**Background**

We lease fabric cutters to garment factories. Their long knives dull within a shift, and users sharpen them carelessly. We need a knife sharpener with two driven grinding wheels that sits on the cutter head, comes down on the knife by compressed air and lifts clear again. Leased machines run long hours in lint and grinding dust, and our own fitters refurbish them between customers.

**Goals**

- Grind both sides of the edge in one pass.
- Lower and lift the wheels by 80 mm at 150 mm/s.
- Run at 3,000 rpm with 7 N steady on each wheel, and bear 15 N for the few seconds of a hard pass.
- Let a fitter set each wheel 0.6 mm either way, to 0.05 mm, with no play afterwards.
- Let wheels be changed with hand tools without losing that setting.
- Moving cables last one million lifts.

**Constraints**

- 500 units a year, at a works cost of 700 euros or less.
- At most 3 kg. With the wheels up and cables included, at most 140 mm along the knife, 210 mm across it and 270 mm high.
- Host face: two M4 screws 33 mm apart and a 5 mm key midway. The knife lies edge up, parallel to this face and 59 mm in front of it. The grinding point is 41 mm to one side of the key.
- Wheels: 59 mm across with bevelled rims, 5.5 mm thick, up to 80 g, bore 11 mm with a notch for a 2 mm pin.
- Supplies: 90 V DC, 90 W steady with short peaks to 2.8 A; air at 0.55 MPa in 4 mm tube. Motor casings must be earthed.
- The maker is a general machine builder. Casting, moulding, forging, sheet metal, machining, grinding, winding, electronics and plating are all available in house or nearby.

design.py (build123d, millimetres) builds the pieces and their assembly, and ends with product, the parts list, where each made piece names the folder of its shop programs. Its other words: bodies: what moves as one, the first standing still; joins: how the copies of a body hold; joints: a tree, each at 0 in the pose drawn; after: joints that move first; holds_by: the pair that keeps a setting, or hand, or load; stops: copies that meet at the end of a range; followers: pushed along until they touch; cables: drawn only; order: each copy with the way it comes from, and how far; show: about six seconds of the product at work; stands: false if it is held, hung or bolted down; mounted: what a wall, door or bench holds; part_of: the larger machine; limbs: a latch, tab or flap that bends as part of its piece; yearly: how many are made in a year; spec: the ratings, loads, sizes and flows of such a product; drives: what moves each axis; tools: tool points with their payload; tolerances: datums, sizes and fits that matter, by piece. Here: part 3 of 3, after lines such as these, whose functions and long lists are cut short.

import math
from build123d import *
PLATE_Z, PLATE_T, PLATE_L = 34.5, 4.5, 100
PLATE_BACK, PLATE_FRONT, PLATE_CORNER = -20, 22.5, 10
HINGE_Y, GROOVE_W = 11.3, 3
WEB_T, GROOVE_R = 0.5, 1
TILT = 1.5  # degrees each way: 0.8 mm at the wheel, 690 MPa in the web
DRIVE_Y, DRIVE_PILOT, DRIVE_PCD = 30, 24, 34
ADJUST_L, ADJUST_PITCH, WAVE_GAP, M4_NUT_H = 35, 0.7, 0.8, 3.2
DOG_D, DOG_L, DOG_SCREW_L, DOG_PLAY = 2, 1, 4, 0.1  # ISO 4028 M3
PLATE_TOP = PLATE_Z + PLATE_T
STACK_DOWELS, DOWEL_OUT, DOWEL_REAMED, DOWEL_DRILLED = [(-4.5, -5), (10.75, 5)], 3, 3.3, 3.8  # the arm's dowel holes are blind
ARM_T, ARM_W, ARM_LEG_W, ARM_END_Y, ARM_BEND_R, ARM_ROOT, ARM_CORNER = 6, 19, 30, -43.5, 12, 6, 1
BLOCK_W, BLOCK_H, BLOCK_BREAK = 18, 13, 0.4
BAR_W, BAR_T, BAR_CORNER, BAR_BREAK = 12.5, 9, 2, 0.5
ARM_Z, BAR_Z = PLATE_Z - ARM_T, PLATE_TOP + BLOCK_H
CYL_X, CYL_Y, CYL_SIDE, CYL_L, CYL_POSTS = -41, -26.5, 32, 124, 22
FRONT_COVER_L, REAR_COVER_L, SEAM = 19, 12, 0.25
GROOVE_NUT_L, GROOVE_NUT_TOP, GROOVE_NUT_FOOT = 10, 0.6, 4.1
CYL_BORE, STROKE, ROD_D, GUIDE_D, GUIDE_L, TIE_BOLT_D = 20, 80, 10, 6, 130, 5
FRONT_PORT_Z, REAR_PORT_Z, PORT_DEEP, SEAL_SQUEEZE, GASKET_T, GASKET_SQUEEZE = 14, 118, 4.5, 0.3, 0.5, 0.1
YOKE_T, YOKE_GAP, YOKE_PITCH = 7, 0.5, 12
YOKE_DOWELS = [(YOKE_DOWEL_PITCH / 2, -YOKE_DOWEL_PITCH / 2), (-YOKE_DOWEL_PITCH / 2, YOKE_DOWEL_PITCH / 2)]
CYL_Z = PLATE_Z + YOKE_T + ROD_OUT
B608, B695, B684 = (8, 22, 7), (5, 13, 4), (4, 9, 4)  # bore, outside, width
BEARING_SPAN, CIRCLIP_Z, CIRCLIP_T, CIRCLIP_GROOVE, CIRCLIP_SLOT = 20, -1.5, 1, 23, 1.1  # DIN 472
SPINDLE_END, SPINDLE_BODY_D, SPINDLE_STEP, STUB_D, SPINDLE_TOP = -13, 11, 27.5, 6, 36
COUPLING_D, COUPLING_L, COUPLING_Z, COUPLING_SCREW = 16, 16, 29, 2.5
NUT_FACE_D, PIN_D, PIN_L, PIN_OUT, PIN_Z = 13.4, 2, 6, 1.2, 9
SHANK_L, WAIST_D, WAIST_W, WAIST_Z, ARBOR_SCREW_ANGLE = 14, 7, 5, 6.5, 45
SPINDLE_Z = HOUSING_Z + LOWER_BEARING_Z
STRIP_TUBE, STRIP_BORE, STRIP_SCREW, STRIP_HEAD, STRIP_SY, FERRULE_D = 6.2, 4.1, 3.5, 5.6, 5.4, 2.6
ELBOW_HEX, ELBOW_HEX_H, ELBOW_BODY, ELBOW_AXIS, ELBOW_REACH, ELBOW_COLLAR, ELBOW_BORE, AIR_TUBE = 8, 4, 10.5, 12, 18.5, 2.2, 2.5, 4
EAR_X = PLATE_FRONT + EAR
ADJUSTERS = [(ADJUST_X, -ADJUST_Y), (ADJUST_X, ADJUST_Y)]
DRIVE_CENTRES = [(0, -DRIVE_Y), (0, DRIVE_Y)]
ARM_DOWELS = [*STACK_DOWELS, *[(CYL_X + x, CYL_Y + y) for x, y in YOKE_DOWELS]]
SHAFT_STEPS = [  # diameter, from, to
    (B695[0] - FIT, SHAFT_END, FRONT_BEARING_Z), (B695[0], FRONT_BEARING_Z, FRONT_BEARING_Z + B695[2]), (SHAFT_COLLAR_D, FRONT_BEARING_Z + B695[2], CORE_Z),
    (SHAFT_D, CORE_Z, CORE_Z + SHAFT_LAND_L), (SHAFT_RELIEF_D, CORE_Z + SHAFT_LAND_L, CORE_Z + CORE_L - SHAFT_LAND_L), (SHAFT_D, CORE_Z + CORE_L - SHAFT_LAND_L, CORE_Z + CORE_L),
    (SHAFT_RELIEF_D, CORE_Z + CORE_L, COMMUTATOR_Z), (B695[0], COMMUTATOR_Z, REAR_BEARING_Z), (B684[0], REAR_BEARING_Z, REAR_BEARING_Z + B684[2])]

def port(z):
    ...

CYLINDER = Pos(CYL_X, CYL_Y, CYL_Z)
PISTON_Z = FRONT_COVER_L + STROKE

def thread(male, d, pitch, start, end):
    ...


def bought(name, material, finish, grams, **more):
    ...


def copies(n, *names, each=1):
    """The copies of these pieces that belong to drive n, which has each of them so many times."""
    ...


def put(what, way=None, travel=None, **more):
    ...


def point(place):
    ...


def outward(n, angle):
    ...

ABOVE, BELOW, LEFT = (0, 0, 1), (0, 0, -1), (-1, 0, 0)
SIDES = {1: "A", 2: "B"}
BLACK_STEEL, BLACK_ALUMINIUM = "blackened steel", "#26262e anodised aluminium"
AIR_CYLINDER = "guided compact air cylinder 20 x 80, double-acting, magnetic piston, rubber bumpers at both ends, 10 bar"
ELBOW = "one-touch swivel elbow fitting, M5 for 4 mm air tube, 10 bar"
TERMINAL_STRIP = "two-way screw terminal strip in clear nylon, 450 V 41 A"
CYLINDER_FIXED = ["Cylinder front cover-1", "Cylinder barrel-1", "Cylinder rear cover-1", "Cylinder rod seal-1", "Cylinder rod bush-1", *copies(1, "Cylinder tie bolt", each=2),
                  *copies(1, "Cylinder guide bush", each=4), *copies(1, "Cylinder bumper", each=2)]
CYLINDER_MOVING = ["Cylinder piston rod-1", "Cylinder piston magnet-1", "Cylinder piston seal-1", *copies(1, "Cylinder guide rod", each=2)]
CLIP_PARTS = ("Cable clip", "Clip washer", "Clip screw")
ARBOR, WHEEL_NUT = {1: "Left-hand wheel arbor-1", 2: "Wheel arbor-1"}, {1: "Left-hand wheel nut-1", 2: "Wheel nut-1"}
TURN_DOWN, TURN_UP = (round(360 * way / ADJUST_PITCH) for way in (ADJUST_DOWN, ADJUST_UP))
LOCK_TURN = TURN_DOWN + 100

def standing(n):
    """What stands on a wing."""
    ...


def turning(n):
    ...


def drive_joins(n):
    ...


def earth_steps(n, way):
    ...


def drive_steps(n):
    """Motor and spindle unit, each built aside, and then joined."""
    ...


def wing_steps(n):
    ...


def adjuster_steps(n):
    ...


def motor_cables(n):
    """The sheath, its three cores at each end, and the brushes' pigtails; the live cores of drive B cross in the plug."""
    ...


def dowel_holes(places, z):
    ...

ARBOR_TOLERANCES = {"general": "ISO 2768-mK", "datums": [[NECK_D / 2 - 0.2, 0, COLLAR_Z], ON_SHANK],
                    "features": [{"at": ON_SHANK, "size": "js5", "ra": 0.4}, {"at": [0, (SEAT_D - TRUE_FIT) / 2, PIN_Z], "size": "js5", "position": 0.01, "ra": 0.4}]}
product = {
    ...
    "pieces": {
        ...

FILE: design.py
        "Thermal link": bought("one-shot thermal link with radial leads, 102 C, 2 A, for 90 V DC", "pbt", "white plastic", 0.2),
        "Motor fuse": bought("slow fuse with radial leads, 8.5 x 8, 0.63 A, for 90 V DC", "pa66", "black plastic", 0.7),
        "Coupling": bought("flexible slit coupling 16 x 16, bores 5 and 6, 0.5 N m", "aluminium", "aluminium", 7,
                           threads=[thread(False, 3, 0.5, (0, STUB_D / 2, z), (0, COUPLING_D / 2, z)) for z in (COUPLING_SCREW, COUPLING_L - COUPLING_SCREW)]),
        # All bearings are sealed on both sides; balls, cage and seals are drawn as one with the outer ring
        "Spindle bearing outer ring": {"bought": "BEARING 608"},
        "Spindle bearing inner ring": {"bought": "BEARING 608"},
        "Motor bearing outer ring": {"bought": "BEARING 695"},
        "Motor bearing inner ring": {"bought": "BEARING 695"},
        "Motor rear bearing outer ring": {"bought": "BEARING 684"},  # smaller than the commutator, so that the brushes pass it
        "Motor rear bearing inner ring": {"bought": "BEARING 684"},
        "Spindle wave washer": bought("wave spring washer for bearing 608, 21.6 x 17.8 x 0.3, 1.7 free, 30 N at 1.2", "spring steel", "bright steel", 0.277, flexible=True),
        "Motor wave washer": bought("wave spring washer for a 13 mm bearing, 12.6 x 10 x 0.2, 1.3 free, 15 N at 0.8", "spring steel", "bright steel", 0.072, flexible=True),
        "Circlip": bought("bore circlip DIN 472 22 x 1, groove 23 x 1.1", "spring steel", "blackened spring steel", 1, flexible=True),
        "Access plug": {"bought": "ISO4026 M4x5", "finish": BLACK_STEEL},
        "Card O-ring": bought("O-ring 34 x 1.5 NBR", "rubber NBR", "black rubber", 0.24),
        "Cable grommet": bought("rubber sleeve grommet for a 6.5 mm hole, 4.5 mm cable", "rubber", "black rubber", 0.3),
        "Rating label": bought("self-adhesive polyester rating label 57 x 25", "PET", "#c9cad6 plastic", 0.22),
        "Cylinder barrel": bought(AIR_CYLINDER, "aluminium", "aluminium", 121),
        "Cylinder front cover": bought(AIR_CYLINDER, "aluminium", "aluminium", 29, threads=[thread(False, 5, 0.8, (0, CYL_SIDE / 2, FRONT_PORT_Z), (0, CYL_SIDE / 2 - PORT_DEEP, FRONT_PORT_Z))]),
        "Cylinder rear cover": bought(AIR_CYLINDER, "aluminium", "aluminium", 21, threads=[thread(False, 5, 0.8, *[(0, CYL_SIDE / 2 - deep, REAR_PORT_Z - CYL_L + REAR_COVER_L) for deep in (0, PORT_DEEP)])]),
        "Cylinder tie bolt": bought(AIR_CYLINDER, "steel", "zinc steel", 24, threads=[thread(False, 4, 0.7, (0, 0, 0), (0, 0, 9))]),
        "Cylinder rod seal": bought(AIR_CYLINDER, "polyurethane rubber", "#2a8f7a rubber", 0.3),
        "Cylinder rod bush": bought(AIR_CYLINDER, "bronze", "bronze", 2.1),
        "Cylinder guide bush": bought(AIR_CYLINDER, "bronze", "bronze", 3.6),
        "Cylinder bumper": bought(AIR_CYLINDER, "rubber NBR", "black rubber", 0.2),  # 70 Shore A
        "Cylinder piston rod": bought(AIR_CYLINDER, "stainless steel", "stainless steel", 91, threads=[thread(False, 4, 0.7, (0, 0, 0), (0, 0, 10))]),
        "Cylinder piston magnet": bought(AIR_CYLINDER, "ferrite", "dark grey", 1.4),
        "Cylinder piston seal": bought(AIR_CYLINDER, "polyurethane rubber", "#2a8f7a rubber", 0.5),
        "Cylinder guide rod": bought(AIR_CYLINDER, "stainless steel", "stainless steel", 29, threads=[thread(False, 3, 0.5, (0, 0, 0), (0, 0, 8))]),
        "Elbow sealing washer": bought("sealing washer M5, 5 x 8 x 0.6, NBR", "rubber NBR", "black rubber", 0.025),
        "Elbow stud": bought(ELBOW, "brass", "nickel", 2.5, threads=[thread(True, 5, 0.8, (0, 0, 0), (0, 0, -4))]),
        "Elbow body": bought(ELBOW, "pbt", "black plastic", 2.7),
        "Terminal strip housing": bought(TERMINAL_STRIP, "pa6", "#e6e4e0 plastic", 3),
        "Terminal strip tube": bought(TERMINAL_STRIP, "brass", "brass", 2.4, threads=[thread(False, STRIP_SCREW, 0.6, (0, y, STRIP_BORE / 2), (0, y, STRIP_TUBE / 2)) for y in (-STRIP_SY, STRIP_SY)]),
        "Terminal strip screw": bought(TERMINAL_STRIP, "zinc steel", "zinc steel", 0.8, threads=[thread(True, STRIP_SCREW, 0.6, (0, 0, 0), (0, 0, 7.2))]),
        "Ferrule": bought("insulated twin wire ferrule 2 x 1 mm2, red", "tinned copper", "#d8403a plastic", 0.25),
        "Groove nut": bought("sensor groove nut M3", "steel", "zinc steel", 1.6, threads=[thread(False, 3, 0.5, (0, 0, -GROOVE_NUT_TOP), (0, 0, -GROOVE_NUT_FOOT))]),
        "Cable clip": bought("nylon P-clip 4 mm, 10 wide, M4, black", "pa6", "black plastic", 0.55, flexible=True),
        "Earth tag": bought("solder tag M3, tail bent up 90 deg", "brass, tinned", "tinned", 0.105),
        "Tooth washer": bought("serrated lock washer DIN 6798 A, 3.2 x 6 x 0.4", "spring steel", "zinc steel", 0.06),
        "Cable tie": bought("nylon cable tie, cut short", "pa66", "white plastic", 0.3, flexible=True),
        "Strain relief tie": bought("nylon cable tie 2.5 wide, cut short", "pa66", "white plastic", 0.12, flexible=True),
        "Countersunk screw": {"bought": "ISO10642 M4x12", "finish": BLACK_STEEL},
        "Guide rod screw": {"bought": "ISO4762 M3x8", "finish": BLACK_STEEL},
        "Arm screw": {"bought": "ISO4762 M3x12", "finish": BLACK_STEEL},
        "Stack screw": {"bought": "ISO4762 M6x35", "finish": BLACK_STEEL},
        "Middle stack screw": {"bought": "ISO4762 M6x30", "finish": BLACK_STEEL},
        "Block screw": {"bought": "ISO4762 M6x20", "finish": BLACK_STEEL},
        "Stack washer": {"bought": "ISO7089 M6", "finish": BLACK_STEEL},
        "Dowel": {"bought": "ISO2338 4x24"},
        "Yoke dowel": {"bought": "ISO2338 4x10"},
        "Tilt stop screw": bought("dog-point set screw ISO 4028 M3 x 4", "steel", BLACK_STEEL, 0.16, threads=[thread(True, 3, 0.5, (0, 0, 0), (0, 0, DOG_L - DOG_SCREW_L))]),
        "Ear wave washer": {"bought": "DIN137 M4", "finish": BLACK_STEEL},
        "Jam nut": {"bought": "ISO4032 M4", "finish": "zinc steel"},
        "Lock nut": {"bought": "ISO4032 M4", "finish": "zinc steel"},
        "Drive screw": {"bought": "ISO4762 M3x25", "finish": BLACK_STEEL},
        "Motor screw": {"bought": "ISO4762 M3x30", "finish": BLACK_STEEL},
        "Tie screw": bought("motor through bolt M3 x 90, socket head, 8.8", "steel", BLACK_STEEL, 5.5, threads=[thread(True, 3, 0.5, (0, 0, -90), (0, 0, -72))]),
        "Collar set screw": {"bought": "ISO4026 M4x5", "finish": BLACK_STEEL},
        "Arbor set screw": {"bought": "ISO4026 M4x5", "finish": BLACK_STEEL},
        "Coupling set screw": {"bought": "ISO4026 M3x5", "finish": BLACK_STEEL},
        "Drive pin": {"bought": "ISO2338 2x6", "finish": BLACK_STEEL},
        "Magnet stop screw": {"bought": "ISO7045 M2x4", "finish": BLACK_STEEL},
        "Magnet set screw": {"bought": "ISO4026 M2x4", "finish": BLACK_STEEL},
        "Timing screw": {"bought": "ISO7045 M2x3", "finish": "zinc steel"},
        "Earth screw": {"bought": "ISO7045 M3x6", "finish": "zinc steel"},
        "Anchor screw": {"bought": "ISO7045 M3x6", "finish": "zinc steel"},
        "Post screw": {"bought": "ISO7045 M3x6", "finish": "zinc steel"},
        "Clip screw": {"bought": "ISO7045 M4x6", "finish": "zinc steel"},

        "Clip washer": {"bought": "ISO7089 M4", "finish": "zinc steel"},
        "Strip screw": {"bought": "ISO7045 M3x12", "finish": "zinc steel"},
    },
    "tolerances": {
        "Spindle": {"general": "ISO 2768-mK", "features": [{"at": [B608[0] / 2, 0, z + B608[2] / 2], "size": [0, 0.007], "ra": 0.4} for z in (0, BEARING_SPAN)]},  # bearing seats
        "Motor shaft": {"general": "ISO 2768-mK", "features": [{"at": [d / 2, 0, (low + high) / 2], "size": [0, 0.006], "ra": 0.4} for d, low, high in SHAFT_STEPS[1:6:2] + SHAFT_STEPS[-1:]]},
        "Motor plate": {"general": "ISO 2768-mK", "datums": [[0, 0, PLATE_T]],
                        "features": [*[{"at": [0, y, PLATE_T - WEB_T], "place": 0.03} for y in (-HINGE_Y, HINGE_Y)], *dowel_holes(STACK_DOWELS, PLATE_T / 2)["features"]]},
        "Yoke": dowel_holes(YOKE_DOWELS, YOKE_T / 2),
        "Carrier arm": dowel_holes(ARM_DOWELS, ARM_T - DOWEL_OUT / 2),
        "Spacer block": dowel_holes(STACK_DOWELS, BLOCK_H / 2),
        "Cross bar": dowel_holes(STACK_DOWELS, BAR_T / 2),
        "Wheel arbor": ARBOR_TOLERANCES,
        "Left-hand wheel arbor": ARBOR_TOLERANCES,
    },
    "bodies": {
        "frame": ["Bracket-1", *CYLINDER_FIXED],
        "carriage": [*CYLINDER_MOVING, "Yoke-1", "Countersunk screw-3", "Carrier arm-1", "Motor plate-1", "Spacer block-1", "Cross bar-1", "Stack washer-1", "Block screw-1",
                     "Stack screw-1", "Middle stack screw-1", *copies(1, "Dowel", "Yoke dowel", "Guide rod screw", "Arm screw", "Tilt stop screw", each=2), *standing(1), *standing(2),
                     "Cable post-1", *copies(1, "Post screw", each=2), *copies(2, *CLIP_PARTS, each=2)],
        **{f"rotor {side}": turning(n) for n, side in SIDES.items()},
        **{f"adjuster {side}": [*copies(n, "Adjusting screw"), *copies(n, "Jam nut", each=2)] for n, side in SIDES.items()},
        **{f"lock nut {side}": copies(n, "Lock nut") for n, side in SIDES.items()},
    },
    "joins": [*[[pin, seat, "press"] for name, seat in (("Dowel", "Spacer block-1"), ("Yoke dowel", "Yoke-1")) for pin in copies(1, name, each=2)],
              *[[bush, "Cylinder barrel-1", "press"] for bush in copies(2, "Cylinder guide bush", each=2)], *[[*copies(n, "Elbow body", "Elbow stud"), "snap"] for n in SIDES], *drive_joins(1), *drive_joins(2)],
    "limbs": [{"name": f"tilt {side}", "of": "Motor plate-1", "with": standing(n), "range": [-TILT, TILT],
               "box": [[PLATE_BACK - 1, min(way * HINGE_Y, way * PLATE_L), -1], [EAR_X + 1, max(way * HINGE_Y, way * PLATE_L), PLATE_T + 1]],
               "at": [0, way * HINGE_Y, PLATE_TOP - WEB_T / 2], "axis": [way, 0, 0]} for (n, side), way in zip(SIDES.items(), (-1, 1))],
    "joints": [
        {"name": "lift", "type": "slide", "on": "frame", "moves": "carriage", "at": [CYL_X, CYL_Y, CYL_Z], "axis": list(BELOW), "range": [0, STROKE]},
        *[{"name": f"spindle {side}", "type": "hinge", "on": f"tilt {side}", "moves": f"rotor {side}", "at": [*DRIVE_CENTRES[n - 1], SPINDLE_Z], "axis": list(ABOVE)} for n, side in SIDES.items()],
        *[{"name": f"lock {side}", "type": "screw", "pitch": ADJUST_PITCH, "on": f"adjuster {side}", "moves": f"lock nut {side}", "at": [*ADJUSTERS[n - 1], BAR_Z + BAR_T], "axis": list(ABOVE),
           "range": [0, LOCK_TURN]} for n, side in SIDES.items()],
        *[{"name": f"adjust {side}", "type": "screw", "pitch": ADJUST_PITCH, "on": "carriage", "moves": f"adjuster {side}", "at": [*ADJUSTERS[n - 1], BAR_Z], "axis": list(ABOVE),
           "range": [-TURN_DOWN, TURN_UP], "after": {f"lock {side}": LOCK_TURN}, "holds_by": [f"Lock nut-{n}", "Cross bar-1"]} for n, side in SIDES.items()],
    ],
    "stops": [{"joint": "lift", "at": 0, "between": ["Cylinder piston rod-1", "Cylinder rear cover-1"]},
              {"joint": "lift", "at": STROKE, "between": ["Cylinder piston rod-1", "Cylinder front cover-1"]},
              *[{"joint": f"adjust {side}", "at": end, "between": copies(n, "Adjusting screw", "Tilt stop screw")} for n, side in SIDES.items() for end in (-TURN_DOWN, TURN_UP)]],
    "followers": [{"joint": f"tilt {side}", "between": [f"tilt {side}", f"Adjusting screw-{n}"], "toward": -1} for n, side in SIDES.items()],
    "drives": [
        {"joint": "lift", "by": ["Cylinder barrel-1", "Cylinder piston rod-1"], "rated": 130, "peak": 173, "speed": 150},  # at 0.55 MPa: 130 N up and 173 N down, before the seals' friction
        *[{"joint": f"spindle {side}", "by": [f"Motor stator magnet-{2 * n - 1}", f"Motor rotor core-{n}"], "rated": 0.095, "peak": 0.28, "speed": 18000} for n, side in SIDES.items()],
    ],
    # The wheels, 59 across and with bevelled rims that the tilt brings together at the edge, are fitted on the host. Its knife lies along x in the plane y = 0, edge up, level with the wheels at full stroke:
    # the lift brings the wheels down on both sides of the edge, and the host strokes the knife between them
    "tools": [{"on": ARBOR[n], "at": [*DRIVE_CENTRES[n - 1], PIN_Z], "payload_kg": 0.08} for n in SIDES],
    # Rail: 90 V DC, isolated from the mains, 1 A and 2.8 A at its limit, from the host's drive to the lower side of the terminal strip.
    # Motor A, 0.5 A and 1.4 A at its peak: strip, cable A, plug, brush card 1. Motor B: strip, cable B, plug, brush card 2, with its cores crossed so that it turns against A.
    # The cores are 0.34 mm2, doubled back in the ferrules. The third one bonds the rear cap, whose bare spigot and tie screws bond the tube;
    # it leaves the sheath above the clip for the anchor's earth screw, which also takes the host's earth lead.
    # Air: 0.55 MPa from the host's spring-return 5/2 valve and throttles to the two elbows; its stop button cuts the rail and lets the valve lift the carriage.
    "cables": [*motor_cables(1), *motor_cables(2)],
    # All set screws, and the screws of bracket, yoke, arm, cable post, drives and motors, go in with medium thread lock. A tilt stop is screwed home and backed off a fifth of a turn.
    # Both shaft insulators are bonded with epoxy before winding.
    # The commutator is bonded in a fixture that sets its hooks to the slots. The coils are wound onto the hooks and soldered; then the armature is varnished, skimmed and balanced.
    # Each cable is tied behind its grommet, and gets its plug and earth tag, with the cap on the bench; a turn of the cap lays the cores round the lead guard.
    # The brushes' holding pins are drawn once the card is seated.
    # Each cable is clipped to the post on the bench, and to the anchor, free of twist, at a mark that gives its loop's length.
    "order": [
        *drive_steps(1), *drive_steps(2),
        {"group": "grinding set", "steps": [
            put("Spacer block-1"), put(copies(1, "Dowel", each=2), BELOW, 30), put("Motor plate-1", BELOW, 15), put("Carrier arm-1", BELOW, 10), put("Block screw-1", BELOW, 25),
            put("Cross bar-1", ABOVE, 12), put("Stack washer-1", BELOW, 5), put(["Stack screw-1", "Middle stack screw-1"], BELOW, 40),
            *adjuster_steps(1), *adjuster_steps(2), *wing_steps(1), *wing_steps(2),
            *[put(what, LEFT, 12) for what in ("Cable post-1", copies(1, "Post screw", each=2), *[copies(2, name, each=2) for name in CLIP_PARTS])],
            *[step for n, side in SIDES.items() for step in (put(f"@arbor {side}", BELOW, 20), put(f"Arbor set screw-{n}", outward(n, ARBOR_SCREW_ANGLE), 10))]]},
        {"group": "yoke", "steps": [put("Yoke-1"), put(copies(1, "Yoke dowel", each=2), BELOW, 12)]},
        put("Bracket-1"), put([*CYLINDER_FIXED, *CYLINDER_MOVING], ABOVE, 15), put(copies(1, "Countersunk screw", each=2), BELOW, 20),
        *[put(copies(n, *names), (0, 1, 0), 10) for n in SIDES for names in (["Elbow sealing washer"], ["Elbow stud", "Elbow body"])],
        put("@yoke", BELOW, 20), put("Countersunk screw-3", BELOW, 20), put(copies(1, "Guide rod screw", each=2), BELOW, 20),
        put("@grinding set", path=[[0, 0, -2 * DOWEL_OUT], [100, 0, 0]]), put(copies(1, "Arm screw", each=2), BELOW, 20),
        *[put(nut, ABOVE, 55) for nut in copies(1, "Groove nut", each=3)],
        put(["Terminal strip housing-1", *copies(1, "Terminal strip tube", each=2), *copies(1, "Terminal strip screw", each=4)], (0, -1, 0), 10), put("Strip screw-1", (0, -1, 0), 25),
        *[put(what, LEFT, 12) for what in ("Cable anchor-1", *[copies(1, name, each=2) for name in ("Anchor screw", *CLIP_PARTS)])], *earth_steps(3, LEFT),
        put(copies(1, "Ferrule", each=2), ABOVE, 15), put("Cable tie-1", in_place="tied"),
    ],
    "show": [
        {"move": {"spindle A": 360, "spindle B": -360}, "seconds": 0.5},
        {"move": {"lift": STROKE, "spindle A": 1440, "spindle B": -1440}, "seconds": 1.2},
        {"move": {"spindle A": 2160, "spindle B": -2160}, "seconds": 0.8, "steady": True},
        {"move": {"lift": 0, "spindle A": 3240, "spindle B": -3240}, "seconds": 1.2},
        {"move": {"lock A": LOCK_TURN, "lock B": LOCK_TURN}, "seconds": 0.5},
        {"move": {"adjust A": -TURN_DOWN, "adjust B": -TURN_DOWN}, "seconds": 0.8},
        {"move": {"adjust A": 0, "adjust B": 0}, "seconds": 0.8},
        {"move": {"lock A": 0, "lock B": 0}, "seconds": 0.4},
    ],
    "spec": {
        "grams": 2400,
        "volts": 90, "watts": 90, "rpm": 3000,
        "loads": [{"on": ARBOR[n], "newtons": 15, "way": [0, way, 0], "at": [0, way * DRIVE_Y, PIN_Z]} for n, way in zip(SIDES, (-1, 1))],
        "flows": [{"of": "air", "bar": 5.5, "bore": 1, "in": point(CYLINDER * port(z) * Pos(0, 1 - ELBOW_REACH, GASKET_T + ELBOW_AXIS)), "out": point(CYLINDER * chamber)}
                  for z, chamber in ((FRONT_PORT_Z, Pos((ROD_D + CYL_BORE) / 4, 0, PISTON_Z / 2)), (REAR_PORT_Z, Pos(0, 0, CYL_L - REAR_COVER_L + 1)))],
    },
}
